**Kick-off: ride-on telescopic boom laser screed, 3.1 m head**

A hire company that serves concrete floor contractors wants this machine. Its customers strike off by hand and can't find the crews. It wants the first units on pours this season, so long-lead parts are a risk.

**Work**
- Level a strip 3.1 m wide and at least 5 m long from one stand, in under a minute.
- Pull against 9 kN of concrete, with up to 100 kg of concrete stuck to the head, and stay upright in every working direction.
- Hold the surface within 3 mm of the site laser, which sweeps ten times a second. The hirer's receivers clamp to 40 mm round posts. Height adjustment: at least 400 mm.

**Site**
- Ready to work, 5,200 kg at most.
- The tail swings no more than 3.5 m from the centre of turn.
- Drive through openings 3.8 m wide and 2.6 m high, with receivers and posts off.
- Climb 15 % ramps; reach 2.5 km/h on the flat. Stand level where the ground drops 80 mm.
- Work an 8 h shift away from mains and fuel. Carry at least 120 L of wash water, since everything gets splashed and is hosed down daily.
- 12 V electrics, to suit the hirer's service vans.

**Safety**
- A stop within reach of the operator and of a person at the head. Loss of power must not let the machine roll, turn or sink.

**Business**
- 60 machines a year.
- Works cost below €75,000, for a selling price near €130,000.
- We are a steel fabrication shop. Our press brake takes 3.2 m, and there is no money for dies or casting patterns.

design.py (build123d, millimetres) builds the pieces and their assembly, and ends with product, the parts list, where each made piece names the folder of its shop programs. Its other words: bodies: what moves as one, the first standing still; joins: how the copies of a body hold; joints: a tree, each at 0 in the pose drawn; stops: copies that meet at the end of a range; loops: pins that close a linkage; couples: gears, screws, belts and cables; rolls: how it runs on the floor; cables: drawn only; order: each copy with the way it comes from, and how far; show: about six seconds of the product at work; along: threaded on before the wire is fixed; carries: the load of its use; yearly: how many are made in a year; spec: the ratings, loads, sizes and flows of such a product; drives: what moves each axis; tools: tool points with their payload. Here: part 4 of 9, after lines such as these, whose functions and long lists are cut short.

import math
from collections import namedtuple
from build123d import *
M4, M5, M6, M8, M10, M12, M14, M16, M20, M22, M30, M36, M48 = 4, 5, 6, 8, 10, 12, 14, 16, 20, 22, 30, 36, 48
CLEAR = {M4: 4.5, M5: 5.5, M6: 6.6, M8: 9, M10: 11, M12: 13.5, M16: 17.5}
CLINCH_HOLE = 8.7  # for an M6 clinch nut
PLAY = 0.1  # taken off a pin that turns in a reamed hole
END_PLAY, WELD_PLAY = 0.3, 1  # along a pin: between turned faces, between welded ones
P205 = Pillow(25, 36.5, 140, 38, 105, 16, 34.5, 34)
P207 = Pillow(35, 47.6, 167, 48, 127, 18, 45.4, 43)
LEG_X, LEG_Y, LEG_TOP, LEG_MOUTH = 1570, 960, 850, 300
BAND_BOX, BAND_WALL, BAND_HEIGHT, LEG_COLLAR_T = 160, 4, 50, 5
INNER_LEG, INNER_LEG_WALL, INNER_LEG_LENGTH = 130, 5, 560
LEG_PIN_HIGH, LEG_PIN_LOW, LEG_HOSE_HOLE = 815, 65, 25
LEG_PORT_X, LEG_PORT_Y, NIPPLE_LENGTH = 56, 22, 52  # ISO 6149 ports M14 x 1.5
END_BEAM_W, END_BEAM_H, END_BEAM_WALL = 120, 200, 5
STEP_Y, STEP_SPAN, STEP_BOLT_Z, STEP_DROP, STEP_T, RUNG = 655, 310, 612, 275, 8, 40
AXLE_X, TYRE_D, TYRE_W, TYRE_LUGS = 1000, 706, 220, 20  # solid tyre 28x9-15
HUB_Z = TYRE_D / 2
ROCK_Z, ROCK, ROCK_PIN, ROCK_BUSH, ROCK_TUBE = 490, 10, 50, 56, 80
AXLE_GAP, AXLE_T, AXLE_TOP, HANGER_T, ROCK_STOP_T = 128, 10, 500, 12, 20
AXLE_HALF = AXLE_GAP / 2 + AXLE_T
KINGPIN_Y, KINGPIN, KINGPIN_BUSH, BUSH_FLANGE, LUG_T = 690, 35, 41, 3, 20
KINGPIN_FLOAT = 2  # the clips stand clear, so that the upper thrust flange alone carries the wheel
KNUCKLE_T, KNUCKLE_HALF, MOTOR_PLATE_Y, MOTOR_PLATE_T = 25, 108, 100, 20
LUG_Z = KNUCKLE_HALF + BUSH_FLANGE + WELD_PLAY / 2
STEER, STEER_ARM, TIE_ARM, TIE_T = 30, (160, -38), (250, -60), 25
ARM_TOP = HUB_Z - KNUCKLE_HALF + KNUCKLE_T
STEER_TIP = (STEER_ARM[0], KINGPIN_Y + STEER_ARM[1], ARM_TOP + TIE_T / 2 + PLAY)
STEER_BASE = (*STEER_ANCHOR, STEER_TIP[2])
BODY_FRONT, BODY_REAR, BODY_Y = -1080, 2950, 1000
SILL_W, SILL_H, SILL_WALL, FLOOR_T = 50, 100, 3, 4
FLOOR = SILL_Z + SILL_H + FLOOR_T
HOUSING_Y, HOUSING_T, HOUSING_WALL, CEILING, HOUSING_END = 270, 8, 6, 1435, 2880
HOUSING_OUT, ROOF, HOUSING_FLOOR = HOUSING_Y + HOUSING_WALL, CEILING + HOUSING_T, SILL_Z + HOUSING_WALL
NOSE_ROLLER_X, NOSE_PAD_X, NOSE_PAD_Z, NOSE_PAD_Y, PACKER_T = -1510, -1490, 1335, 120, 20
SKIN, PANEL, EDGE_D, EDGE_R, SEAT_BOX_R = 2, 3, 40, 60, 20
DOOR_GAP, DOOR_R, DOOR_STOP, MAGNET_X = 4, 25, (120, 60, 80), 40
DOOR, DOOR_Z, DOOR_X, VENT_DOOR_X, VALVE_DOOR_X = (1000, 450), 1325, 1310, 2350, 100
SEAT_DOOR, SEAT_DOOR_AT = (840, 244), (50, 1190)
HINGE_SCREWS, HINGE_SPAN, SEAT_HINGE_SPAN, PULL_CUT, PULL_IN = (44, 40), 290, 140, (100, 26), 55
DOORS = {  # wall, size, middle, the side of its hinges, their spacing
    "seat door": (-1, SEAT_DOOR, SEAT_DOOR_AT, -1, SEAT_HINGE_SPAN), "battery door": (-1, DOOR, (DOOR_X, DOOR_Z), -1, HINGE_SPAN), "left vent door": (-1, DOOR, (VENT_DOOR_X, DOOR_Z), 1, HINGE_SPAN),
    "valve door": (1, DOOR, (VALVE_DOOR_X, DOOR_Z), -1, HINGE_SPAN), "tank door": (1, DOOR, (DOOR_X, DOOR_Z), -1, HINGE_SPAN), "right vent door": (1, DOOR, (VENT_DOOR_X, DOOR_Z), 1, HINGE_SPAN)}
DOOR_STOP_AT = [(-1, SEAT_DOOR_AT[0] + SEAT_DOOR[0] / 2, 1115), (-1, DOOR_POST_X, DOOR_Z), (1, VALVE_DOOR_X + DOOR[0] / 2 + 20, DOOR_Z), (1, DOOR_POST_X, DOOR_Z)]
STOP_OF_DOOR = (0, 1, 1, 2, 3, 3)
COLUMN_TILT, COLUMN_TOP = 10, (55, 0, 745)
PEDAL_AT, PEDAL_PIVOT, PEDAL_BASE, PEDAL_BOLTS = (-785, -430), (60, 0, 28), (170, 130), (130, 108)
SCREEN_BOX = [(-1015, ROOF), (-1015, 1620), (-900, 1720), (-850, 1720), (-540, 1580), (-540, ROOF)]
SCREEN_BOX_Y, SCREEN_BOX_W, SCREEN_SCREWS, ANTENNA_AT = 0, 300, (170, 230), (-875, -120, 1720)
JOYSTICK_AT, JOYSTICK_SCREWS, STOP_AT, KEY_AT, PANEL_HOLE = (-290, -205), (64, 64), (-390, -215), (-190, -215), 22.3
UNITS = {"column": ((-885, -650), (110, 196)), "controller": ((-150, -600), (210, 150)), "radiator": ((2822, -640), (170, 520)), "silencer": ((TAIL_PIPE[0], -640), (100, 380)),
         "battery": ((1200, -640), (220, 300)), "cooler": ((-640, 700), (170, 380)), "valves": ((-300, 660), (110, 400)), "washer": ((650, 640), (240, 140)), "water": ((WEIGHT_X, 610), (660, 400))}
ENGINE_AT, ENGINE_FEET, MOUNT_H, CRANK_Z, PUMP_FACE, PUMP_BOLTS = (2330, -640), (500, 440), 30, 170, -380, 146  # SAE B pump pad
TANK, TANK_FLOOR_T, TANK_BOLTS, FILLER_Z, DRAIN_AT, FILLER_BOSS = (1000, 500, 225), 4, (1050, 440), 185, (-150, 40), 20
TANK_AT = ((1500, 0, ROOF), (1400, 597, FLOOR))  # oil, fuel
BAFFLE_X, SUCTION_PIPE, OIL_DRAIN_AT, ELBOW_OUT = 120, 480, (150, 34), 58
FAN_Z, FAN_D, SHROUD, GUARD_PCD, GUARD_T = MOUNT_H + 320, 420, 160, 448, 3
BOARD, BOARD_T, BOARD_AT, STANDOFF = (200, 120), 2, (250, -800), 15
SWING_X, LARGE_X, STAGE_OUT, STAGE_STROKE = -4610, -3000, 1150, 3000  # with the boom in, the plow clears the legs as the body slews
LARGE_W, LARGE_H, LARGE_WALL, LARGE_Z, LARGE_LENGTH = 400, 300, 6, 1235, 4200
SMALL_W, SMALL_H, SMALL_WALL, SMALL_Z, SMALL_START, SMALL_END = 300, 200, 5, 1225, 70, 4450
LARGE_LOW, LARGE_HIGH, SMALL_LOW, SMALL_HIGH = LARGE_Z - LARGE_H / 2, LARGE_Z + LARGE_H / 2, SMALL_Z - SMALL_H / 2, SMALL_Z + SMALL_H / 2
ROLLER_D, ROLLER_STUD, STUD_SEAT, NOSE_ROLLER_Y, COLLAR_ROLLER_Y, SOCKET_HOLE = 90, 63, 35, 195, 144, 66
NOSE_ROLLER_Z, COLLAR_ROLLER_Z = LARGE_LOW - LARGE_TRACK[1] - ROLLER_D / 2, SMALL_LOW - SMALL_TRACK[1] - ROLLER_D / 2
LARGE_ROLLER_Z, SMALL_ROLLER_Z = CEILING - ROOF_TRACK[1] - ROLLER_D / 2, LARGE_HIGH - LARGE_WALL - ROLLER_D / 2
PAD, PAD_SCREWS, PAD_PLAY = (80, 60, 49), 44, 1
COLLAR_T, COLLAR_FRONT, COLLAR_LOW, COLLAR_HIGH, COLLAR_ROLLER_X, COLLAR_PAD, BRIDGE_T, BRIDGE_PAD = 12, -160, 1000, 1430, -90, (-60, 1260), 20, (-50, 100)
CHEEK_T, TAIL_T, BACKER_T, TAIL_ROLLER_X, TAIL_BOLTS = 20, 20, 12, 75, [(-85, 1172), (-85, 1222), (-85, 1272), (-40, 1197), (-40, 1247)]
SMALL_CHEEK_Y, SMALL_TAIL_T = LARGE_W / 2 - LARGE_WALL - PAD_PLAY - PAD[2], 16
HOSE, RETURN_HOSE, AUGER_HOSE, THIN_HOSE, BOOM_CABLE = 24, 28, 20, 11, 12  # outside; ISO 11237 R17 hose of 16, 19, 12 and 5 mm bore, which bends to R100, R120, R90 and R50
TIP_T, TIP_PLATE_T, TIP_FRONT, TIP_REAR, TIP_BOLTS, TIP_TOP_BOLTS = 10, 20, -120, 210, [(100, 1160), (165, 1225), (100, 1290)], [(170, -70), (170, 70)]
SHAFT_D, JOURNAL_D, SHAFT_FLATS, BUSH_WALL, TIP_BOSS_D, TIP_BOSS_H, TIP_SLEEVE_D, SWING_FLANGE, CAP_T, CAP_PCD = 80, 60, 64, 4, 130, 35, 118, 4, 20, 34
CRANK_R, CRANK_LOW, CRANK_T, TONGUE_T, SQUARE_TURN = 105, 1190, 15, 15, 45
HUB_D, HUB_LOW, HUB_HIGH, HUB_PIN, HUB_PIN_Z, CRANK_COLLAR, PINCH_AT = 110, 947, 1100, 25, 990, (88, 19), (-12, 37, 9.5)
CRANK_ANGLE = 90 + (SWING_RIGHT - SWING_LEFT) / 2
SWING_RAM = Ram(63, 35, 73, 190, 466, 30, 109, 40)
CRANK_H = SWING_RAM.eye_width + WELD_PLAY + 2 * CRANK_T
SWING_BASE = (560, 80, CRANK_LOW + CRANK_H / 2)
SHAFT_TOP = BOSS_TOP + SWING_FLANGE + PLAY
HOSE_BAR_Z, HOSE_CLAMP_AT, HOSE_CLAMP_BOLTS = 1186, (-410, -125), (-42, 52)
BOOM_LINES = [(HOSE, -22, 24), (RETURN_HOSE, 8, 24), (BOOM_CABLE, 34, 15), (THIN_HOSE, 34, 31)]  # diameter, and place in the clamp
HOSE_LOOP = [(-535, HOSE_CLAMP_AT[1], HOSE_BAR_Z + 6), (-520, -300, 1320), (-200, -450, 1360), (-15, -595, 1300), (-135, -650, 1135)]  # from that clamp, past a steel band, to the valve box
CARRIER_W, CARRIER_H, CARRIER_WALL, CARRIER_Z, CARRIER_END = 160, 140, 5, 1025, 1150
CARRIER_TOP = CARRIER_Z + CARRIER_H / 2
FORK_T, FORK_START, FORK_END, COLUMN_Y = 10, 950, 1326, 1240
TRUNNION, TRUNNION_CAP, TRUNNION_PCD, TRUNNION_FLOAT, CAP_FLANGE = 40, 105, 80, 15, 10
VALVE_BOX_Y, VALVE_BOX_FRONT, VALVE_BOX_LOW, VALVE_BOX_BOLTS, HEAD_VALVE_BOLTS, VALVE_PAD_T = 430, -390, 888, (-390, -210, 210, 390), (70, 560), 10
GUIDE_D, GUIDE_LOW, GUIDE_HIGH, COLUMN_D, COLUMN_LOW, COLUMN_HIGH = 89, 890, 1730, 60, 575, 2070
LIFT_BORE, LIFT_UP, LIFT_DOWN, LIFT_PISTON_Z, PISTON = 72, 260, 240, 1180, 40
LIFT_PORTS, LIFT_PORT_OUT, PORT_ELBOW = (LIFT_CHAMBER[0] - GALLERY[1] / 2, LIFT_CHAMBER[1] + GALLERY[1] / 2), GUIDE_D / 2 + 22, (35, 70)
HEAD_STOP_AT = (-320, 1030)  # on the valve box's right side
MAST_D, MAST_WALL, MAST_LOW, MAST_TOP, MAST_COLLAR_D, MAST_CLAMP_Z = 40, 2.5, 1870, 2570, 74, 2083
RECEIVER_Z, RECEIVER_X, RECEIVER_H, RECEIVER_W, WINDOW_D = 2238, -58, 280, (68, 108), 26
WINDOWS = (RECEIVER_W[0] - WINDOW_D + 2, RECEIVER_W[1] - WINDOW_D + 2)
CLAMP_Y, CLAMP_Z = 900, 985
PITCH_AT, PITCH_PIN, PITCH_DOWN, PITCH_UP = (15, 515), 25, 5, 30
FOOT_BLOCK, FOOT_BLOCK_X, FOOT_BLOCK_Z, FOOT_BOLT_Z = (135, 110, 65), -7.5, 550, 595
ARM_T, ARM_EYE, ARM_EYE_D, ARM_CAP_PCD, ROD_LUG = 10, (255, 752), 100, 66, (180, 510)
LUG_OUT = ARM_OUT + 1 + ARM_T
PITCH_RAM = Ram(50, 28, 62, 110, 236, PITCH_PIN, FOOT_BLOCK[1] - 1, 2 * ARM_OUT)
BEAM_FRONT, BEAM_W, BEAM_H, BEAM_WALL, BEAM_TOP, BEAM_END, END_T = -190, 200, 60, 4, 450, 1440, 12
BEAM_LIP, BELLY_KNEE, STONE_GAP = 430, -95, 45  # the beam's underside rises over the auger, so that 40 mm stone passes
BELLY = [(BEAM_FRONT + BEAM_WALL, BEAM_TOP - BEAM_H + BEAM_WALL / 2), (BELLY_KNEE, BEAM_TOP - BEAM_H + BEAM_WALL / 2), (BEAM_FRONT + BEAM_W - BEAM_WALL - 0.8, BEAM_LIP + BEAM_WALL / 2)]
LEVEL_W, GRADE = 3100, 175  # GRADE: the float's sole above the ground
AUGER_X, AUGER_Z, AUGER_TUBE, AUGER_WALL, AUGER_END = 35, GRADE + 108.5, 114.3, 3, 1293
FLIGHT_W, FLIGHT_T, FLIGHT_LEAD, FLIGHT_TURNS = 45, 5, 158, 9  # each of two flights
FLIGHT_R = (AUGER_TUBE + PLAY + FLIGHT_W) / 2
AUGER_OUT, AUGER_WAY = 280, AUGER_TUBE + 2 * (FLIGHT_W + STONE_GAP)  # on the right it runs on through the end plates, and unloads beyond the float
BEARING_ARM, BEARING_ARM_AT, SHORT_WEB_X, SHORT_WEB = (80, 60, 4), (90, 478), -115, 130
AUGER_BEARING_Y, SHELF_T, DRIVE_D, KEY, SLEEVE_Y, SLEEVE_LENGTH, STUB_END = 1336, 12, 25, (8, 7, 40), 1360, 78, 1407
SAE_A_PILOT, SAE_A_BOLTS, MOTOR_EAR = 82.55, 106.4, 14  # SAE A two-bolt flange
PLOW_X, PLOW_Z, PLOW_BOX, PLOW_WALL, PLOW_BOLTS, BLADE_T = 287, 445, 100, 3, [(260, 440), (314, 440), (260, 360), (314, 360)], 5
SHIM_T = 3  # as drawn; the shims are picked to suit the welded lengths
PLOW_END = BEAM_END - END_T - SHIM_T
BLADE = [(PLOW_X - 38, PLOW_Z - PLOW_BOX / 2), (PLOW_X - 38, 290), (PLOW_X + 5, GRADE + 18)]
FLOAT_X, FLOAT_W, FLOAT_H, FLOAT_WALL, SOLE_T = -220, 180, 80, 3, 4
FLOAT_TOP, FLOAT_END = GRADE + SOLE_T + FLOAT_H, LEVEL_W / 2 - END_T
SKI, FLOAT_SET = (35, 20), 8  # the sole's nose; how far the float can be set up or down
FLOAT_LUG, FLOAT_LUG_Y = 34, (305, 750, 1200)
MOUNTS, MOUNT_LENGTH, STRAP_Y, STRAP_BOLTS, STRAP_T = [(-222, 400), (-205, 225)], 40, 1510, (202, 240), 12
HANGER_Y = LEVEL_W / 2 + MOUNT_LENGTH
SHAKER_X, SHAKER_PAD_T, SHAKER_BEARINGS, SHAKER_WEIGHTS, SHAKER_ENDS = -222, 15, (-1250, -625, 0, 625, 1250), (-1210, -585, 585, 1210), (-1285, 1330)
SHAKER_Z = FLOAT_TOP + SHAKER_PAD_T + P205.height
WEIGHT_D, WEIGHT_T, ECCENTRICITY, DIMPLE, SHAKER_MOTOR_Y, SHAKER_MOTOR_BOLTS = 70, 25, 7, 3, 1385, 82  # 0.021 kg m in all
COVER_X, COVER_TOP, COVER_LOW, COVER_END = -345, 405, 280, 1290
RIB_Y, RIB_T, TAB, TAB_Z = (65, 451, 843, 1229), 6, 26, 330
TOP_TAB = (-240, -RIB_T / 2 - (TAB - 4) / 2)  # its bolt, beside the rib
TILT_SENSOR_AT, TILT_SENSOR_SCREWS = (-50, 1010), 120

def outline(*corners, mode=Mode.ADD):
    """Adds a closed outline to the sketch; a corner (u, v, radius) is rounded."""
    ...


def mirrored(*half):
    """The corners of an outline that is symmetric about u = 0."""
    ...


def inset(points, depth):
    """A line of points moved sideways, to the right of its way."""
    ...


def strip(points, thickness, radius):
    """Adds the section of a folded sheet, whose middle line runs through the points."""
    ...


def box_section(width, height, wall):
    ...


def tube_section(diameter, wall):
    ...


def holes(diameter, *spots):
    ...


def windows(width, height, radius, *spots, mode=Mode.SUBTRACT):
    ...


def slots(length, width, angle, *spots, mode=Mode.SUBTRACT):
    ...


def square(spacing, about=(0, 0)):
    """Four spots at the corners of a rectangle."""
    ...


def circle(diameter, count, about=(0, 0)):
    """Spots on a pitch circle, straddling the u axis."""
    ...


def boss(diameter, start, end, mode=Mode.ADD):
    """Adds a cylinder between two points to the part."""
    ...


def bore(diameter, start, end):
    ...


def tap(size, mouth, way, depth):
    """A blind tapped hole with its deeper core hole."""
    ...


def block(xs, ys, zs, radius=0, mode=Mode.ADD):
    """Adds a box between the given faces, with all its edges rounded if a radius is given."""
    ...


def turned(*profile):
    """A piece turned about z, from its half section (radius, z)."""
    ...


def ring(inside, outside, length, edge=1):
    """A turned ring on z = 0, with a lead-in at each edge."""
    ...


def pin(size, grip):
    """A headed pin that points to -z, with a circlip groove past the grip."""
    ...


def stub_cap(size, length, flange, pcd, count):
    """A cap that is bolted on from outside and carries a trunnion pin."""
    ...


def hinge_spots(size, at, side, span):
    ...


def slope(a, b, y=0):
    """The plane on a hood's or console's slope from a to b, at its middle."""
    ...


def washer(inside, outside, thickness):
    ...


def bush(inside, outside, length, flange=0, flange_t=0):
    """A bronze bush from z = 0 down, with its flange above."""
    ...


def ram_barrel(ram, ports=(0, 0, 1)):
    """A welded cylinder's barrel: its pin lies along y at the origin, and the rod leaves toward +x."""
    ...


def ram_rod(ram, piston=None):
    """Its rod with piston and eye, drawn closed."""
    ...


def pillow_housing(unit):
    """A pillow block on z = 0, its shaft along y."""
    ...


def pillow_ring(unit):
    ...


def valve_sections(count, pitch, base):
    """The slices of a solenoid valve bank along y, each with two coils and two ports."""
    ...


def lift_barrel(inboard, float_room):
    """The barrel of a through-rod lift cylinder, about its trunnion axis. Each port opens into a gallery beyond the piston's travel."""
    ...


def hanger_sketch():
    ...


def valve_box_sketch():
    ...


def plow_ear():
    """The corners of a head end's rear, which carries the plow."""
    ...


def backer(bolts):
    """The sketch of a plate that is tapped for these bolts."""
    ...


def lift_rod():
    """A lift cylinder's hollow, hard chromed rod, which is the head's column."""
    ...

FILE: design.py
def make_tip_tongue():
    # It holds the swing cylinder's base inside the tube
    with BuildPart() as part:
        with BuildSketch():
            (x, y, _), wall = SWING_BASE, SMALL_W / 2
            outline((-70, 62), (-70, wall), (SMALL_START - 10, wall), (SMALL_START - 10, wall - 19), (x + 36, y + 36, 20), (x + 36, y - 36, 20))
            holes(SWING_RAM.pin, (x, y))
        extrude(amount=TONGUE_T / 2, both=True)
    return part.part


def make_hose_bar():
    with BuildPart() as part:
        with BuildSketch():
            x, half = HOSE_CLAMP_AT[0], SMALL_W / 2 + HOSE_CLAMP_AT[1]
            outline((x - 25, -56, 8), (x + 25, -56), (x + 60, -half), (-70, -half), (-70, half), (x + 60, half), (x + 25, 66), (x - 25, 66, 8))
            holes(M6, *[(x, y) for y in HOSE_CLAMP_BOLTS])
        extrude(amount=6)
    return part.part


def make_boom_hose_clamp():
    with BuildPart() as part:
        block((-15, 15), (HOSE_CLAMP_BOLTS[0] - 10, HOSE_CLAMP_BOLTS[1] + 10), (0, 44), 2)
        for diameter, y, z in BOOM_LINES:
            bore(diameter, (-15, y, z), (15, y, z))
        for y in HOSE_CLAMP_BOLTS:
            bore(CLEAR[M6], (0, y, 0), (0, y, 44))
    return part.part


def make_tip_backer():
    with BuildPart() as part:
        with BuildSketch(Plane.XZ):
            backer(TIP_BOLTS)
        extrude(amount=BACKER_T / 2, both=True)
    return part.part


def make_top_backer():
    with BuildPart() as part:
        with BuildSketch():
            backer(TIP_TOP_BOLTS)
        extrude(amount=BACKER_T)
    return part.part


def make_upper_swing_bush():
    return bush(JOURNAL_D, JOURNAL_D + 2 * BUSH_WALL, TIP_BOSS_H, 100, SWING_FLANGE)


def make_lower_swing_bush():
    return bush(SHAFT_D, SHAFT_D + 2 * BUSH_WALL, TIP_PLATE_T, 110, SWING_FLANGE)


def make_swing_crank():
    # Two of them take the rod's eye between them
    with BuildPart() as part:
        with BuildSketch():
            outline((-56, -56, 45), (20, -56, 45), (CRANK_R + 32, -30, 25), (CRANK_R + 32, 30, 25), (52, 58, 10), (-56, 58, 44))
            with Locations(Rot(0, 0, SQUARE_TURN - CRANK_ANGLE)):
                RectangleRounded(SHAFT_FLATS + 2 * PLAY, SHAFT_FLATS + 2 * PLAY, 8, mode=Mode.SUBTRACT)
            holes(SWING_RAM.pin, (CRANK_R, 0))
        extrude(amount=CRANK_T)
    return part.part


def make_crank_web():
    with BuildPart() as part:
        with BuildSketch(Plane.XZ):
            Rectangle(60, CRANK_H - 2 * CRANK_T)
        extrude(amount=CRANK_T / 2, both=True)
    return part.part


def make_crank_collar():
    # It lies on the crank as the shaft comes up, and is drawn shut from the open tip to keep the crank on its square
    with BuildPart() as part:
        add(ring(JOURNAL_D - PLAY / 2, *CRANK_COLLAR))
        x, y, z = PINCH_AT
        block((-1, 1), (0, JOURNAL_D), (0, CRANK_COLLAR[1]), mode=Mode.SUBTRACT)  # slit
        bore(14, (x, y, z), (-JOURNAL_D, y, z))
        bore(CLEAR[M8], (x, y, z), (0, y, z))
        bore(M8, (0, y, z), (JOURNAL_D, y, z))
    return part.part


def make_crank_pin():
    return pin(SWING_RAM.pin, CRANK_H)


def make_swing_barrel():
    return ram_barrel(SWING_RAM)


def make_swing_rod():
    return ram_rod(SWING_RAM)


def make_swing_pin():
    return pin(SWING_RAM.pin, SWING_GRIP)


# ---- Carrier

def make_carrier_beam():
    with BuildPart() as part:
        with BuildSketch(Plane.XZ):
            box_section(CARRIER_W, CARRIER_H, CARRIER_WALL)
        extrude(amount=CARRIER_END, both=True)
        bore(HUB_D + PLAY, (0, 0, -CARRIER_H), (0, 0, CARRIER_H))
        bore(HUB_PIN, (-CARRIER_W, 0, HUB_PIN_Z - CARRIER_Z), (CARRIER_W, 0, HUB_PIN_Z - CARRIER_Z))
        for y in VALVE_BOX_BOLTS:
            bore(M5, (-55, y, 0), (-55, y, CARRIER_H))
        for y in (-CLAMP_Y, CLAMP_Y):
            bore(M5, (0, y, CLAMP_Z - CARRIER_Z), (-CARRIER_W, y, CLAMP_Z - CARRIER_Z))
    return part.part


def make_carrier_hub():
    # It is welded through the beam, and takes the swing shaft, which is pinned and not welded
    with BuildPart() as part:
        add(ring(SHAFT_D, HUB_D, HUB_HIGH - HUB_LOW))
        bore(HUB_PIN, (-HUB_D, 0, HUB_PIN_Z - HUB_LOW), (HUB_D, 0, HUB_PIN_Z - HUB_LOW))
    return part.part


def make_hub_pin():
    return pin(HUB_PIN, CARRIER_W)


def make_swing_shaft():
    # Its square turns with the crank; its cross hole lies low, where it bends least
    with BuildPart() as part:
        big, small, low, top = (SHAFT_D - PLAY) / 2, (JOURNAL_D - PLAY) / 2, HUB_LOW - CRANK_LOW, SHAFT_TOP - CRANK_LOW
        add(turned((0, low), (big - 1, low), (big, low + 1), (big, SQUARE_LENGTH), (small, SQUARE_LENGTH), (small, top - 1), (small - 1, top), (0, top)))
        with BuildSketch():
            Circle(SHAFT_D)
            Rectangle(SHAFT_FLATS, SHAFT_FLATS, mode=Mode.SUBTRACT)
        extrude(amount=SQUARE_LENGTH, mode=Mode.SUBTRACT)
        across, middle = Vector(SHAFT_D, 0, 0).rotate(Axis.Z, -SQUARE_TURN), Vector(0, 0, HUB_PIN_Z - CRANK_LOW)
        bore(HUB_PIN, middle - across, middle + across)
        for x, y in circle(CAP_PCD, 3):
            tap(M12, (x, y, top), (0, 0, -1), 24)
    return part.part


def make_swing_cap():
    # The carrier hangs from it, on the upper bush's flange
    with BuildPart() as part:
        with BuildSketch():
            Circle(TIP_BOSS_D / 2)
            holes(CLEAR[M12], *circle(CAP_PCD, 3))
        extrude(amount=CAP_T)
    return part.part


def make_fork_plate():
    with BuildPart() as part:
        with BuildSketch(Plane.YZ):
            start, end, half = FORK_START - COLUMN_Y, FORK_END - COLUMN_Y + 4, CARRIER_H / 2
            outline((start, 14 - half), (start + 60, -half), (end, -half, 18), (end, half, 18), (start + 60, half), (start, half - 14))
            holes(TRUNNION, (0, 0))
            holes(M8, *circle(TRUNNION_PCD, 6))
            holes(36, (start + 75, 10))
        extrude(amount=FORK_T / 2, both=True)
    return part.part


def make_fork_end():
    with BuildPart() as part:
        with BuildSketch(Plane.XZ):
            Rectangle(CARRIER_W, CARRIER_H - 14)
            slots(66, 22, 90, (-52, 0), (52, 0))
        extrude(amount=3, both=True)
    return part.part


def make_carrier_cap():
    with BuildPart() as part:
        with BuildSketch(Plane.XZ):
            RectangleRounded(CARRIER_W - 4, CARRIER_H - 4, 2 * CARRIER_WALL)
            holes(20, (0, 0))
        extrude(amount=FLOOR_T / 2, both=True)
    return part.part


def make_trunnion_cap():
    return stub_cap(TRUNNION, FORK_T + 30, TRUNNION_CAP, TRUNNION_PCD, 6)


def make_valve_box_shell():
    with BuildPart() as part:
        with BuildSketch(Plane.XZ):
            strip(inset([(VALVE_BOX_FRONT + 130, VALVE_BOX_LOW), (VALVE_BOX_FRONT, VALVE_BOX_LOW), (VALVE_BOX_FRONT, CARRIER_TOP + PANEL), (-43, CARRIER_TOP + PANEL)], PANEL / 2), PANEL, 4)
        extrude(amount=(2 * VALVE_BOX_Y - 2 * PANEL) / 2, both=True)
        for y in VALVE_BOX_BOLTS:
            bore(CLEAR[M5], (-55, y, CARRIER_TOP), (-55, y, CARRIER_TOP + PANEL))
        block((-HUB_D / 2 - 8, 0), (-HUB_D / 2, HUB_D / 2), (CARRIER_TOP, HUB_HIGH), mode=Mode.SUBTRACT)  # round the hub and its weld
    return part.part


def make_valve_box_side():
    with BuildPart() as part:
        with BuildSketch(Plane.XZ):
            valve_box_sketch()
        extrude(amount=PANEL / 2, both=True)
    return part.part


def make_valve_box_stop_side():
    with BuildPart() as part:
        with BuildSketch(Plane.XZ):
            valve_box_sketch()
            holes(PANEL_HOLE, HEAD_STOP_AT)
        extrude(amount=PANEL / 2, both=True)
    return part.part


def make_valve_pad():
    with BuildPart() as part:
        with BuildSketch(Plane.YZ):
            RectangleRounded(40, HEAD_VALVE_BOLTS[0] + 30, 5)
            holes(M8, (0, -HEAD_VALVE_BOLTS[0] / 2), (0, HEAD_VALVE_BOLTS[0] / 2))
        extrude(amount=VALVE_PAD_T / 2, both=True)
    return part.part


def make_head_valves():
    # Lifts, pitch, swing, auger and vibrator
    with BuildPart() as part:
        block((-15, 85), (-300, 300), (0, 12))
        valve_sections(6, 80, 12)
        for x, y in square(HEAD_VALVE_BOLTS, (35, 0)):
            bore(CLEAR[M8], (x, y, 0), (x, y, 12))
    return part.part


def make_hose_clamp():
    with BuildPart() as part:
        block((-34, 34), (-15, 15), (0, 36), 2)
        for x in (-17, 17):
            bore(AUGER_HOSE + 2, (x, -15, 21), (x, 15, 21))
        bore(CLEAR[M5], (0, 0, 0), (0, 0, 36))
    return part.part


# ---- Lifts

def make_left_guide():
    return lift_barrel(1, 0)


def make_left_column():
    return lift_rod()


def make_right_guide():
    # Its slots let the head take a cross slope
    return lift_barrel(-1, TRUNNION_FLOAT)


def make_right_column():
    return lift_rod()


def make_port_elbow():
    out, drop = PORT_ELBOW
    with BuildPart() as part:
        with BuildSketch():
            RegularPolygon(9.5, 6, major_radius=False)
        extrude(amount=12)
        boss(M14, (0, 0, -12), (0, 0, out))
        block((-9, 9), (-9, 12), (out - 9, out + 9), 3)
        boss(15, (0, 0, out), (0, drop, out))
        bore(5, (0, 0, -12), (0, 0, out + 4))
        bore(4, (0, 0, out), (0, drop, out))
    return part.part


def make_mast_collar():
    with BuildPart() as part:
        with BuildSketch(Plane.XZ):
            a, b, c = COLUMN_D / 2 + PLAY / 2, MAST_D / 2 + 0.25, MAST_COLLAR_D / 2
            outline((a + 1, 0), (c - 1, 0), (c, 1), (c, 54), (c - 2, 56), (b + 1, 56), (b, 55), (b, 30), (a, 30), (a, 1))
        revolve(axis=Axis.Z)
        bore(M6, (0, 0, 15), (0, MAST_COLLAR_D, 15))
        bore(M8, (0, 0, MAST_CLAMP_Z - COLUMN_HIGH + 30), (MAST_COLLAR_D, 0, MAST_CLAMP_Z - COLUMN_HIGH + 30))
    return part.part


def make_mast():
    with BuildPart() as part:
        with BuildSketch():
            tube_section(MAST_D, MAST_WALL)
        extrude(amount=MAST_TOP - MAST_LOW)
    return part.part


def make_mast_plug():
    # Its three ribs are squeezed into the bore
    with BuildPart() as part:
        r, tip, neck = MAST_D / 2, MAST_D / 2 - MAST_WALL + 0.5, MAST_D / 2 - MAST_WALL - 1
        ribs = [corner for z in (-3, -7, -11) for corner in ((neck, z), (tip, z), (neck, z - 3))]
        add(turned((0, 5), (r, 5, 2), (r, 0), (neck, 0), *ribs, (neck - 4, -14), (neck - 4, 0), (0, 0)))
    return part.part


def make_mast_lever():
    with BuildPart() as part:
        boss(M8, (0, 0, 0), (0, 0, 32))
        boss(20, (0, 0, 32), (0, 0, 62))
        boss(11, (0, 0, 54), (0, -65, 70))
    return part.part


def make_receiver():
    with BuildPart() as part:
        with BuildSketch(Plane.XY.offset(-RECEIVER_H / 2)):
            with Locations((RECEIVER_X, 0)):
                RectangleRounded(*RECEIVER_W, 14)
        extrude(amount=RECEIVER_H)
        fillet(part.edges().group_by(Axis.Z)[0] + part.edges().group_by(Axis.Z)[-1], 9)
        for x, y in square(WINDOWS, (RECEIVER_X, 0)):
            bore(WINDOW_D, (x, y, -RECEIVER_H / 2 + 20), (x, y, RECEIVER_H / 2 - 20))
        with BuildSketch(Plane.XZ):
            outline((RECEIVER_X + 20, -88), (34, -75), (62, -55, 8), (62, -28, 8), (34, -3), (RECEIVER_X + 20, 20))
        extrude(amount=27, both=True)
        boss(36, (48, -27, -41), (48, -52, -41))  # clamp knob
        boss(20, (RECEIVER_X, 18, -RECEIVER_H / 2 - 30), (RECEIVER_X, 18, -RECEIVER_H / 2))  # plug
        bore(MAST_D, (0, 0, -RECEIVER_H / 2), (0, 0, RECEIVER_H / 2))
    return part.part


def make_receiver_window():
    with BuildPart() as part:
        boss(WINDOW_D, (0, 0, -RECEIVER_H / 2 + 20), (0, 0, RECEIVER_H / 2 - 20))
        fillet(part.edges().filter_by(GeomType.CIRCLE), 6)
    return part.part


def make_foot_block():
    with BuildPart() as part:
        with Locations((FOOT_BLOCK_X, 0, FOOT_BLOCK[2] / 2)):
            Box(*FOOT_BLOCK)
        bore(COLUMN_D + PLAY / 2, (0, 0, COLUMN_LOW - FOOT_BLOCK_Z), (0, 0, FOOT_BLOCK[2]))
        chamfer(part.edges().filter_by(GeomType.CIRCLE).sort_by(Axis.Z)[-1], 1)
        bore(CLEAR[M16], (0, 0, 0), (0, 0, FOOT_BLOCK[2]))
        bore(M12, (0, 0, FOOT_BOLT_Z - FOOT_BLOCK_Z), (-FOOT_BLOCK[0], 0, FOOT_BOLT_Z - FOOT_BLOCK_Z))  # a bolt bears on the column, and keeps the foot from turning
    return part.part


def make_pitch_arm():
    with BuildPart() as part:
        with BuildSketch(Plane.XZ):
            front, top, (x, z) = FOOT_BLOCK_X - FOOT_BLOCK[0] / 2 - 8, FOOT_BLOCK_Z + FOOT_BLOCK[2] - 8, ARM_EYE
            outline((front, FOOT_BLOCK_Z - 6, 6), (front, top, 6), (35, top, 20), (x - 32, z + 36), (x + 34, z - 34), (110, 545), (52, 480, 20), (-22, 480, 20), (-22, FOOT_BLOCK_Z - 6, 8))
            with Locations(ARM_EYE):
                Circle(ARM_EYE_D / 2)
            holes(PITCH_PIN, PITCH_AT, ARM_EYE)
            holes(M8, *circle(ARM_CAP_PCD, 4, ARM_EYE))
        extrude(amount=ARM_T / 2, both=True)
    return part.part


def make_arm_cap():
    return stub_cap(PITCH_PIN, ARM_T + 20, ARM_EYE_D - 6, ARM_CAP_PCD, 4)


def make_pitch_barrel():
    with BuildPart() as part:
        chamber, half = (-PITCH_RAM.stroke - PISTON, 0), PITCH_RAM.base_width / 2
        boss(PITCH_RAM.tube, (-345, 0, 0), (95, 0, 0))
        chamfer(part.edges().filter_by(GeomType.CIRCLE), 2)
        block((-26, 26), (-half, half), (-40, 40), 8)
        for x in (-325, -265):  # ports; a pipe leads the second to the rod side
            boss(22, (x, 0, 0), (x, 0, -PITCH_RAM.tube / 2 - 30))
        boss(12, (-265, 0, -PITCH_RAM.tube / 2 - 14), (-20, 0, -PITCH_RAM.tube / 2 - 4))
        for side in (-1, 1):
            bore(PITCH_PIN, (0, side * (half - 21), 0), (0, side * half, 0))
        bore(PITCH_RAM.bore, (chamber[0], 0, 0), (chamber[1], 0, 0))
        bore(PITCH_RAM.rod + PLAY, (chamber[1], 0, 0), (95, 0, 0))
    return part.part


def make_pitch_rod():
    return ram_rod(PITCH_RAM, -PITCH_RAM.stroke - PISTON)


# ---- Head

def make_head_beam():
    # A folded channel; the belly closes it to a box
    front, rear, top = BEAM_FRONT + BEAM_WALL / 2, BEAM_FRONT + BEAM_W - BEAM_WALL / 2, BEAM_TOP - BEAM_WALL / 2
    with BuildPart() as part:
        with BuildSketch(Plane.XZ):
            strip([(front, BEAM_TOP - BEAM_H), (front, top), (rear, top), (rear, BEAM_LIP)], BEAM_WALL, BEAM_WALL)
        extrude(amount=BEAM_END, both=True)
        for side in (-1, 1):
            x, y = TILT_SENSOR_AT[0], TILT_SENSOR_AT[1] + side * TILT_SENSOR_SCREWS / 2
            bore(M4, (x, y, BEAM_TOP - BEAM_WALL), (x, y, BEAM_TOP))
    return part.part


def make_beam_belly():
    with BuildPart() as part:
        with BuildSketch(Plane.XZ):
            strip(BELLY, BEAM_WALL, BEAM_WALL)
        extrude(amount=BEAM_END, both=True)
    return part.part


def make_head_end():
    with BuildPart() as part:
        with BuildSketch(Plane.XZ):
            low, front = BEAM_TOP - BEAM_H - 10, BEAM_FRONT - 8
            outline((front, low), (front, BEAM_TOP + 8), (-25, BEAM_TOP + 8), *plow_ear(), (208, 300, 10), (125, 300), (125, 212, 25), (-45, 212, 25), (-45, low))
            holes(SAE_A_PILOT + 0.25, (AUGER_X, AUGER_Z))
            holes(M12, *circle(SAE_A_BOLTS, 4, (AUGER_X, AUGER_Z))[::2])
            slots(CLEAR[M12] + 12, CLEAR[M12], 90, *PLOW_BOLTS)
        extrude(amount=END_T / 2, both=True)
    return part.part


def make_open_head_end():
    # The auger and its surplus pass under it
    with BuildPart() as part:
        with BuildSketch(Plane.XZ):
            low, front, leg = BEAM_TOP - BEAM_H - 10, BEAM_FRONT - 8, BEAM_TOP - 4 - SHORT_WEB
            outline((front, low), (front, BEAM_TOP + 8), (-60, BEAM_TOP + 8), *plow_ear(), (AUGER_X, leg), (SHORT_WEB_X - 15, leg), (SHORT_WEB_X - 40, low))
            holes(AUGER_WAY, (AUGER_X, AUGER_Z))
            windows(BEARING_ARM[0] + PLAY, BEARING_ARM[1] + PLAY, 2 * BEARING_ARM[2], BEARING_ARM_AT)
            slots(CLEAR[M12] + 12, CLEAR[M12], 90, *PLOW_BOLTS)
        extrude(amount=END_T / 2, both=True)
    return part.part


def make_bearing_arm():
    # It reaches out from the pitch lug to the auger's right bearing
    with BuildPart() as part:
        with BuildSketch(Plane.XZ):
            box_section(*BEARING_ARM)
        extrude(amount=COLUMN_Y + LUG_OUT - (AUGER_BEARING_Y + AUGER_OUT + P207.width / 2 - END_T / 2))
    return part.part


def make_bearing_hanger():
    with BuildPart() as part:
        with BuildSketch(Plane.XZ):
            (x, z), low = BEARING_ARM_AT, AUGER_Z + P207.height + SHELF_T
            wide, high = BEARING_ARM[0] / 2 + 8, BEARING_ARM[1] / 2 + 8
            outline((-25, low), (110, low), (x + wide, z - high), (x + wide, z + high, 10), (x - wide, z + high, 10), (x - wide, z - high))
        extrude(amount=END_T / 2, both=True)
    return part.part


def make_pitch_lug():
    with BuildPart() as part:
        with BuildSketch(Plane.XZ):
            back = BEAM_FRONT + BEAM_W
            outline((BEAM_FRONT + 10, BEAM_TOP), (BEAM_FRONT + 10, BEAM_TOP + 25), (-115, 555, 12), (55, 555), (110, 542), (ROD_LUG[0] + 32, 542, 25), (ROD_LUG[0] + 32, 475, 25), (back + 20, BEAM_LIP + 2), (back, BEAM_LIP + 2), (back, BEAM_TOP))
            holes(PITCH_PIN, PITCH_AT, ROD_LUG)
        extrude(amount=ARM_T / 2, both=True)
    return part.part


def make_pitch_pin():
    return pin(PITCH_PIN, 2 * LUG_OUT)


def make_cover_rib():
    with BuildPart() as part:
        with BuildSketch(Plane.XZ):
            outline((COVER_X, TAB_Z + TAB / 2), (COVER_X - 8, TAB_Z + TAB / 2), (COVER_X - 8, COVER_TOP + 10, 10), (-250, COVER_TOP + 12), (BEAM_FRONT + 4, BEAM_TOP + 36, 12), (-140, BEAM_TOP + 36), (-100, BEAM_TOP + 22), (-12, BEAM_TOP + 22, 8),
                    (-12, BEAM_TOP), (BEAM_FRONT, BEAM_TOP), (BEAM_FRONT, COVER_TOP), (COVER_X, COVER_TOP))
        extrude(amount=RIB_T / 2, both=True)
    return part.part


def make_rib_tab():
    with BuildPart() as part:
        with BuildSketch(Plane.YZ):
            RectangleRounded(TAB - 4, TAB, 5)
            holes(CLEAR[M6], (0, -3))
        extrude(amount=RIB_T / 2, both=True)
    return part.part


def make_bearing_shelf():
    with BuildPart() as part:
        with BuildSketch():
            outline(*mirrored((85, AUGER_BEARING_Y - 28, 8), (85, BEAM_END)))
            holes(M12, (-P207.bolts / 2, AUGER_BEARING_Y), (P207.bolts / 2, AUGER_BEARING_Y))
        extrude(amount=SHELF_T)
    return part.part


def make_shelf_gusset():
    with BuildPart() as part:
        with BuildSketch(Plane.XZ):
            low, back, ((x0, z0), (x1, z1)) = AUGER_Z + P207.height + SHELF_T, BEAM_FRONT + BEAM_W, inset(BELLY, BEAM_WALL / 2)[1:]
            outline((-25, low), (110, low), (110, low + 12), (back + 12, BEAM_TOP - 10), (back, BEAM_TOP - 10), (back, BEAM_LIP), (x0 + (x1 - x0) * (BEAM_LIP - z0) / (z1 - z0), BEAM_LIP), (-25, z0 + (z1 - z0) * (-25 - x0) / (x1 - x0)))
        extrude(amount=END_T / 2, both=True)
    return part.part


def make_hanger_top():
    with BuildPart() as part:
        with BuildSketch():
            Rectangle(170, HANGER_Y - BEAM_END - END_T)
        extrude(amount=END_T)
    return part.part


def make_hanger_web():
    with BuildPart() as part:
        with BuildSketch(Plane.YZ):
            Rectangle(HANGER_Y - BEAM_END - END_T, 180)
        extrude(amount=END_T / 2, both=True)
    return part.part


def make_short_hanger_web():
    with BuildPart() as part:
        with BuildSketch(Plane.YZ):
            Rectangle(HANGER_Y - BEAM_END - END_T, SHORT_WEB)
        extrude(amount=END_T / 2, both=True)
    return part.part


def make_hanger_plate():
    with BuildPart() as part:
        with BuildSketch(Plane.XZ):
            hanger_sketch()
        extrude(amount=END_T / 2, both=True)
    return part.part


def make_open_hanger_plate():
    with BuildPart() as part:
        with BuildSketch(Plane.XZ):
            hanger_sketch()
            holes(AUGER_WAY, (AUGER_X, AUGER_Z))
        extrude(amount=END_T / 2, both=True)
    return part.part


def make_tilt_sensor():
    with BuildPart() as part:
        block((-45, 45), (-72, 72), (0, 5))
        block((-45, 45), (-48, 48), (2, 66), 4)
        for side in (-1, 1):
            bore(CLEAR[M4], (0, side * TILT_SENSOR_SCREWS / 2, 0), (0, side * TILT_SENSOR_SCREWS / 2, 5))
    return part.part


# ---- Plow

def make_plow_tube():
    with BuildPart() as part:
        with BuildSketch(Plane.XZ):
            box_section(PLOW_BOX, PLOW_BOX, PLOW_WALL)
        extrude(amount=PLOW_END, both=True)
    return part.part


def make_plow_end():
    with BuildPart() as part:
        with BuildSketch(Plane.XZ):
            half = PLOW_BOX / 2 + 6
            outline((PLOW_X - half, 258, 12), (PLOW_X + half, 258, 12), (PLOW_X + half, PLOW_Z + half, 8), (PLOW_X - half, PLOW_Z + half, 8))
            holes(M12, *PLOW_BOLTS)
        extrude(amount=END_T / 2, both=True)
    return part.part


def make_plow_shim():
    with BuildPart() as part:
        with BuildSketch(Plane.XZ):
            windows(PLOW_BOX, PLOW_BOX + 30, 8, (PLOW_X, (PLOW_BOLTS[0][1] + PLOW_BOLTS[-1][1]) / 2), mode=Mode.ADD)
            holes(CLEAR[M12], *PLOW_BOLTS)
        extrude(amount=SHIM_T / 2, both=True)
    return part.part


def make_plow_blade():
    with BuildPart() as part:
        with BuildSketch(Plane.XZ):
            strip(BLADE, BLADE_T, 25)
        extrude(amount=PLOW_END, both=True)
    return part.part


def make_blade_rib():
    with BuildPart() as part:
        with BuildSketch(Plane.XZ):
            top, knee, tip = inset(BLADE, -BLADE_T / 2)
            outline(top, (*knee, 25), ((knee[0] + 3 * tip[0]) / 4, (knee[1] + 3 * tip[1]) / 4), (PLOW_X + 40, top[1]))
        extrude(amount=RIB_T / 2, both=True)
    return part.part


# ---- Auger

def make_auger_tube():
    with BuildPart() as part:
        with BuildSketch(Plane.XZ):
            tube_section(AUGER_TUBE, AUGER_WALL)
        extrude(amount=AUGER_END + AUGER_OUT / 2, both=True)
    return part.part


def make_auger_flight():
    with BuildPart() as part:
        path = Edge.make_helix(FLIGHT_LEAD, FLIGHT_LEAD * FLIGHT_TURNS, FLIGHT_R)
        with BuildSketch(Plane.XZ):
            with Locations((FLIGHT_R, 0)):
                Rectangle(FLIGHT_W, FLIGHT_T)
        sweep(path=path, is_frenet=True)
    return part.part


def make_auger_stub():
    # Both ends are keyed, so that the auger can be turned end for end
    with BuildPart() as part:
        plug, seat, end = (AUGER_TUBE - 0.4) / 2 - AUGER_WALL, (P207.shaft - 0.02) / 2, (DRIVE_D - 0.04) / 2
        shoulder, step, tip = (y - AUGER_END for y in (AUGER_BEARING_Y - P207.ring / 2, SLEEVE_Y, STUB_END))
        add(turned((0, -15), (plug - 1, -15), (plug, -14), (plug, 0), (AUGER_TUBE / 2, 0), (AUGER_TUBE / 2, 8), (22, 8), (22, shoulder), (seat, shoulder), (seat, step - 1), (seat - 1, step), (end, step), (end, tip - 1), (end - 1, tip), (0, tip)))
        with BuildSketch(Plane.YZ.offset(DRIVE_D / 2 - 4)):
            with Locations((0, tip - KEY[2] / 2 - 3)):
                SlotOverall(KEY[2], KEY[0], rotation=90)
        extrude(amount=5, mode=Mode.SUBTRACT)
    return part.part


def make_auger_key():
    with BuildPart() as part:
        with BuildSketch():
            SlotOverall(KEY[2], KEY[0] - 0.02, rotation=90)
        extrude(amount=KEY[1])
    return part.part


def make_auger_sleeve():
    # A gear coupling: its crowned teeth take 0.4 mm of offset, twice what the welding jig leaves between pilot and bearing shelf
    with BuildPart() as part:
        add(ring(DRIVE_D, 50, SLEEVE_LENGTH))
        boss(70, (0, 0, 26), (0, 0, SLEEVE_LENGTH - 8))
        bore(DRIVE_D, (0, 0, 0), (0, 0, SLEEVE_LENGTH))
        block((0, DRIVE_D / 2 + 3.3), (-KEY[0] / 2, KEY[0] / 2), (0, SLEEVE_LENGTH), mode=Mode.SUBTRACT)
        bore(M8, (0, 0, 18), (-25, 0, 18))
    return part.part


def make_auger_bearing():
    return pillow_housing(P207)


def make_auger_bearing_ring():
    return pillow_ring(P207)


def make_auger_motor():
    with BuildPart() as part:
        with BuildSketch():
            Circle(50)
            SlotOverall(SAE_A_BOLTS + 26, 30, rotation=45)
            holes(CLEAR[M12], *circle(SAE_A_BOLTS, 4)[::2])
        extrude(amount=MOTOR_EAR)
        boss(SAE_A_PILOT, (0, 0, -6), (0, 0, 0))
        boss(80, (0, 0, 0), (0, 0, 140))
        boss(96, (0, 0, 130), (0, 0, 215))
        fillet(part.edges().sort_by(Axis.Z)[-1], 6)
        block((-26, 32), (0, 54), (75, 165), 4)
        for x, z in ((-6, 100), (14, 138)):  # G 1/2 ports with their hose ends
            boss(24, (x, 50, z), (x, 100, z))
        for x, y in circle(68, 7):
            boss(14, (x, y, 210), (x, y, 223))
        bore(DRIVE_D + PLAY, (0, 0, -6), (0, 0, 95))
        bore(45 + PLAY, (0, 0, 30 - PLAY), (0, 0, 45 + PLAY))
    return part.part


def make_auger_motor_shaft():
    with BuildPart() as part:
        end = STUB_END + 2 - BEAM_END - END_T
        boss(DRIVE_D - 0.02, (0, 0, end), (0, 0, 90))
        boss(45, (0, 0, 30), (0, 0, 45))
        block((8, DRIVE_D / 2 + 3), (0.01 - KEY[0] / 2, KEY[0] / 2 - 0.01), (end + 2, end + 28))
    return part.part


# ---- Vibrating float

def make_float_tube():
    with BuildPart() as part:
        with BuildSketch(Plane.XZ):
            box_section(FLOAT_W, FLOAT_H, FLOAT_WALL)
        extrude(amount=FLOAT_END, both=True)
    return part.part


def make_float_sole():
    # Its leading edge is turned up, and rides the concrete down
    with BuildPart() as part:
        with BuildSketch(Plane.XZ):
            strip([(-FLOAT_W / 2 - 6, SOLE_T / 2), (FLOAT_W / 2 + 12, SOLE_T / 2), (FLOAT_W / 2 + 12 + SKI[0], SOLE_T / 2 + SKI[1])], SOLE_T, 6)
        extrude(amount=LEVEL_W / 2, both=True)
    return part.part


def make_float_end():
    with BuildPart() as part:
        with BuildSketch(Plane.XZ):
            front, back = FLOAT_X - FLOAT_W / 2, FLOAT_X + FLOAT_W / 2
            outline((front, GRADE + SOLE_T), (front, 440), (-180, 440, 12), (back + 5, FLOAT_TOP + 8), (back + 5, GRADE + SOLE_T))
            holes(M12, *MOUNTS)
        extrude(amount=END_T / 2, both=True)
    return part.part


def make_float_strap():
    with BuildPart() as part:
        with BuildSketch(Plane.YZ):
            outline(*mirrored((25, GRADE + SOLE_T + 4), (25, 440, 8)))
            holes(M12, *[(0, z) for z in STRAP_BOLTS])
        extrude(amount=STRAP_T / 2, both=True)
    return part.part


def make_float_lug():
    with BuildPart() as part:
        with BuildSketch(Plane.YZ):
            RectangleRounded(FLOAT_LUG, FLOAT_LUG, 5)
            holes(M12, (0, 0))
        extrude(amount=STRAP_T / 2, both=True)
    return part.part


def make_float_mount():
    with BuildPart() as part:
        boss(60, (0, 0, 0), (0, 0, MOUNT_LENGTH))
        boss(M12, (0, 0, -14), (0, 0, 0))
        bore(M12, (0, 0, MOUNT_LENGTH - 18), (0, 0, MOUNT_LENGTH))
    return part.part

def make_mount_washer():
    return washer(13, 37, 3)


def make_shaker_pad():
    with BuildPart() as part:
        with BuildSketch():
            RectangleRounded(P205.length + 8, P205.width + 12, 6)
            holes(M12, (-P205.bolts / 2, 0), (P205.bolts / 2, 0))
        extrude(amount=SHAKER_PAD_T)
    return part.part


def make_shaker_bracket():
    with BuildPart() as part:
        with BuildSketch(Plane.XZ):
            outline(*mirrored((70, FLOAT_TOP - SHAKER_Z), (55, 45, 20)))
            holes(51, (0, 0))
            holes(M8, (-SHAKER_MOTOR_BOLTS / 2, 0), (SHAKER_MOTOR_BOLTS / 2, 0))
        extrude(amount=END_T / 2, both=True)
    return part.part


def make_shaker_bearing():
    return pillow_housing(P205)


def make_shaker_bearing_ring():
    return pillow_ring(P205)


def make_eccentric_shaft():
    # Bright bar
    with BuildPart() as part:
        boss(P205.shaft, (0, SHAKER_ENDS[0], 0), (0, SHAKER_ENDS[1], 0))
        for y in SHAKER_WEIGHTS:  # dimples keep the weights in phase
            bore(M8 + 0.2, (0, y, P205.shaft / 2 - DIMPLE), (0, y, P205.shaft))
    return part.part


def make_eccentric_weight():
    with BuildPart() as part:
        with BuildSketch(Plane.XZ):
            with Locations((0, -ECCENTRICITY)):
                Circle(WEIGHT_D / 2)
            holes(P205.shaft + PLAY / 2, (0, 0))
        extrude(amount=WEIGHT_T / 2, both=True)
        bore(M8, (0, 0, 0), (0, 0, WEIGHT_D))
    return part.part


def make_shaker_coupling():
    with BuildPart() as part:
        add(turned((P205.shaft / 2, -28), (24, -28), (24, 42), (8, 42), (8, 0), (P205.shaft / 2, 0)))
    return part.part


def make_shaker_motor():
    with BuildPart() as part:
        with BuildSketch():
            SlotOverall(SHAKER_MOTOR_BOLTS + 22, 64)
            holes(CLEAR[M8], (-SHAKER_MOTOR_BOLTS / 2, 0), (SHAKER_MOTOR_BOLTS / 2, 0))
        extrude(amount=12)
        boss(50.8, (0, 0, -5), (0, 0, 0))
        block((-30, 30), (-44, 38), (8, 84), 10)
        bore(16 + PLAY, (0, 0, -5), (0, 0, 70))
        bore(30 + PLAY, (0, 0, 30 - PLAY), (0, 0, 50 + PLAY))
    return part.part


def make_shaker_motor_shaft():
    with BuildPart() as part:
        boss(16, (0, 0, -50), (0, 0, 66))
        boss(30, (0, 0, 30), (0, 0, 50))
    return part.part


def make_head_cover():
    with BuildPart() as part:
        with BuildSketch(Plane.XZ):
            strip(inset([(COVER_X - 30, COVER_LOW - 12), (COVER_X, COVER_LOW), (COVER_X, COVER_TOP), (BEAM_FRONT - 2, COVER_TOP)], PANEL / 2), PANEL, 4)
        extrude(amount=(COVER_END - 4) / 2, both=True)
        for y in RIB_Y:
            bore(CLINCH_HOLE, (COVER_X, y - COVER_END / 2 - 2, TAB_Z - 3), (COVER_X + PANEL, y - COVER_END / 2 - 2, TAB_Z - 3))
            bore(CLINCH_HOLE, *[(TOP_TAB[0], y - COVER_END / 2 - 2 + TOP_TAB[1], z) for z in (COVER_TOP - PANEL, COVER_TOP)])
    return part.part


# ---- Places. A screw's head, or a pin's, points the named way.

UP, DOWN, FRONT, REAR, LEFT, RIGHT = Rot(0, 0, 0), Rot(180, 0, 0), Rot(0, -90, 0), Rot(0, 90, 0), Rot(90, 0, 0), Rot(-90, 0, 0)
HALF_TURN = Rot(0, 0, 180)


def each(*levels):
    """Every place that one choice from each level gives; a level is a place or a list of places."""
    places = [Location()]
    for level in levels:
        places = [a * b for a in places for b in (level if isinstance(level, list) else [level])]
    return places


def sides(x, y, z):
    return [Pos(x, -y, z), Pos(x, y, z)]


def outward(y, *spots):
    """Spots (x, z) on the left face and then on the right one, pointing away from the middle; a negative y points to the middle."""
    return [Pos(x, side * abs(y), z) * (RIGHT if side * y > 0 else LEFT) for side in (-1, 1) for x, z in spots]


def on(z, spots, way=UP):
    return [Pos(u, v, z) * way for u, v in spots]


def clip_at(grip):
    return Pos(0, 0, -grip - WELD_PLAY / 2 - PLAY / 2) * DOWN


def in_loop(along, y, z):
    """The corners of a line that leaves the hose bar's clamp at y, z and keeps its place in the bundle; the last lies so far along from the band."""
    corners = [Vector(*HOSE_CLAMP_AT, HOSE_BAR_Z + 6), *map(Vector, HOSE_LOOP)]
    runs, line = [(b - a).normalized() for a, b in zip(corners, corners[1:])], [corners[0] + Vector(0, y, z)]
    for corner, run, onward in zip(corners[1:], runs, [*runs[1:], runs[-1]]):
        line.append(line[-1] + run * ((corner - line[-1]).dot(run + onward) / run.dot(run + onward)))
    line[-1] += runs[-1] * (along - 30)
    return [spot + Vector(SWING_X, 0, 0) for spot in line]


def barrel_at(base, tip, pin_axis):
    way = (Vector(tip) - Vector(base)).normalized()
    return Location(Plane(base, x_dir=way, z_dir=way.cross(Vector(pin_axis))))


def rod_at(ram, base, tip, pin_axis):
    return barrel_at(base, tip, pin_axis) * Pos(math.dist(base, tip) - ram.closed, 0, 0)


def unit_at(unit):
    return Pos(*UNITS[unit][0], FLOOR)


def tank_port(tank, end, y, z):
    return Pos(TANK_AT[tank]) * Pos(end * (TANK[0] / 2 - 8 + PANEL / 2 + FILLER_BOSS), y, TANK_FLOOR_T + z) * (FRONT if end < 0 else REAR)


ENDS = [UP, HALF_TURN]  # front, rear
CORNERS = each(ENDS, sides(-LEG_X, LEG_Y, 0))  # front left, front right, rear right, rear left
AXLES = each(ENDS, Pos(-AXLE_X, 0, 0))
KNUCKLES = each(AXLES, [Pos(0, -KINGPIN_Y, HUB_Z) * HALF_TURN, Pos(0, KINGPIN_Y, HUB_Z)])
HUBS = each(KNUCKLES, RIGHT)
STEPS = each(ENDS, Pos(-LEG_X - END_BEAM_W / 2, STEP_Y, STEP_BOLT_Z))
LEG_ENDS = ((0, 0, LEG_PIN_HIGH), (0, 0, LEG_PIN_LOW), (0, 1, 0))
LEG_PORTS = each(CORNERS, sides(0, LEG_PORT_Y, LEG_PIN_HIGH), REAR)
LEG_PADS = each(CORNERS, [FRONT, REAR, LEFT, RIGHT], Pos(0, 0, INNER_LEG / 2))
LEG_TOP_PINS = each(ENDS, outward(LEG_Y + BAND_BOX / 2, (-LEG_X, LEG_PIN_HIGH)))
LEG_FOOT_PINS = each(ENDS, outward(LEG_Y + INNER_LEG / 2, (-LEG_X, LEG_PIN_LOW)))
STEERING_NUTS = each(AXLES, [*on(ARM_TOP - KNUCKLE_T, [(TIE_ARM[0], -KINGPIN_Y - TIE_ARM[1]), (TIE_ARM[0], KINGPIN_Y + TIE_ARM[1]), STEER_TIP[:2]], DOWN),
                             Pos(STEER_BASE) * Pos(0, 0, TIE_T / 2 + PLAY + KNUCKLE_T)])
KINGPINS = each(KNUCKLES, [UP, DOWN], Pos(0, 0, LUG_Z + LUG_T))
KINGPIN_GRIP = LUG_Z + LUG_T - KNUCKLE_HALF + KNUCKLE_T + KINGPIN_FLOAT
ROCK_GRIP = 2 * (AXLE_HALF + 1 + HANGER_T)
ROCK_PIN_AT = Pos(-AXLE_X - ROCK_GRIP / 2, 0, ROCK_Z) * FRONT
TANKS = [Pos(at) for at in TANK_AT]
TANK_PORTS = [tank_port(tank, end, *at) for tank in (0, 1) for end in (-1, 1) for at in ((0, FILLER_Z), DRAIN_AT if tank else (-end * OIL_DRAIN_AT[0], OIL_DRAIN_AT[1]))]
OIL_PORTS = [tank_port(0, end, -end * DRAIN_AT[0], DRAIN_AT[1]) for end in (-1, 1)]  # suction, return
TANK_TOPS = each(TANKS, Pos(0, 0, TANK_FLOOR_T + TANK[2] + FILLER_BOSS))
ENGINE = Pos(*ENGINE_AT, FLOOR + MOUNT_H)
GUARDS = each(unit_at("radiator") * Pos(-SHROUD, 0, FAN_Z) * FRONT, ENDS)
RELAY_BOX = Pos(*BOARD_AT, FLOOR)
STEERING_WHEEL = unit_at("column") * Pos(COLUMN_TOP) * Rot(0, COLUMN_TILT, 0)
PEDAL = Pos(*PEDAL_AT, FLOOR) * Pos(PEDAL_PIVOT)
SCREEN = slope(*SCREEN_BOX[3:5], SCREEN_BOX_Y).location
HINGES = [Pos(x, wall * BODY_Y, z) * (LEFT if wall < 0 else RIGHT) * (UP if door[2] < 0 else HALF_TURN) for wall, *door in DOORS.values() for x, z in hinge_spots(*door)]
DOOR_STOPS = [Pos(x, wall * (BODY_Y - SKIN), z) * (UP if wall > 0 else HALF_TURN) for wall, x, z in DOOR_STOP_AT]
MAGNETS = [DOOR_STOPS[k] * Pos(wall * side * MAGNET_X, 0, 0) * RIGHT for k, (wall, _, _, side, _) in zip(STOP_OF_DOOR, DOORS.values())]
PULLS = [Pos(SEAT_DOOR_AT[0] + SEAT_DOOR[0] / 2 - PULL_IN - 15, -BODY_Y, SEAT_DOOR_AT[1]) * LEFT,
         *each(outward(BODY_Y, *[(VENT_DOOR_X - DOOR[0] / 2 + PULL_IN, DOOR_Z + k * HINGE_SPAN / 2) for k in (-1, 1)]), Rot(0, 0, 90)),
         *[Pos(VALVE_DOOR_X + DOOR[0] / 2 - PULL_IN, BODY_Y, DOOR_Z + k * HINGE_SPAN / 2) * RIGHT * Rot(0, 0, 90) for k in (-1, 1)]]
LARGE, SMALL = Pos(LARGE_X, 0, 0), Pos(SWING_X, 0, 0)
LARGE_TAIL, SMALL_TAIL = LARGE * Pos(LARGE_LENGTH, 0, 0), SMALL * Pos(SMALL_END, 0, 0)
NOSE_ROLLERS = outward(-NOSE_ROLLER_Y, (NOSE_ROLLER_X, NOSE_ROLLER_Z))
COLLAR_ROLLERS = each(LARGE, outward(-COLLAR_ROLLER_Y, (COLLAR_ROLLER_X, COLLAR_ROLLER_Z)))
TAIL_ROLLERS = each(LARGE_TAIL, outward(LARGE_W / 2 + CHEEK_T, (TAIL_ROLLER_X, LARGE_ROLLER_Z))) + each(SMALL_TAIL, outward(SMALL_CHEEK_Y, (TAIL_ROLLER_X, SMALL_ROLLER_Z)))
ROLLERS = NOSE_ROLLERS + COLLAR_ROLLERS + TAIL_ROLLERS
LARGE_PAD_Z, SMALL_PAD_Z = HOUSING_FLOOR + PAD_PLAY + PAD[1] / 2, LARGE_LOW + LARGE_WALL + PAD_PLAY + PAD[1] / 2
NOSE_PADS = outward(HOUSING_Y - PACKER_T, (NOSE_PAD_X, NOSE_PAD_Z))
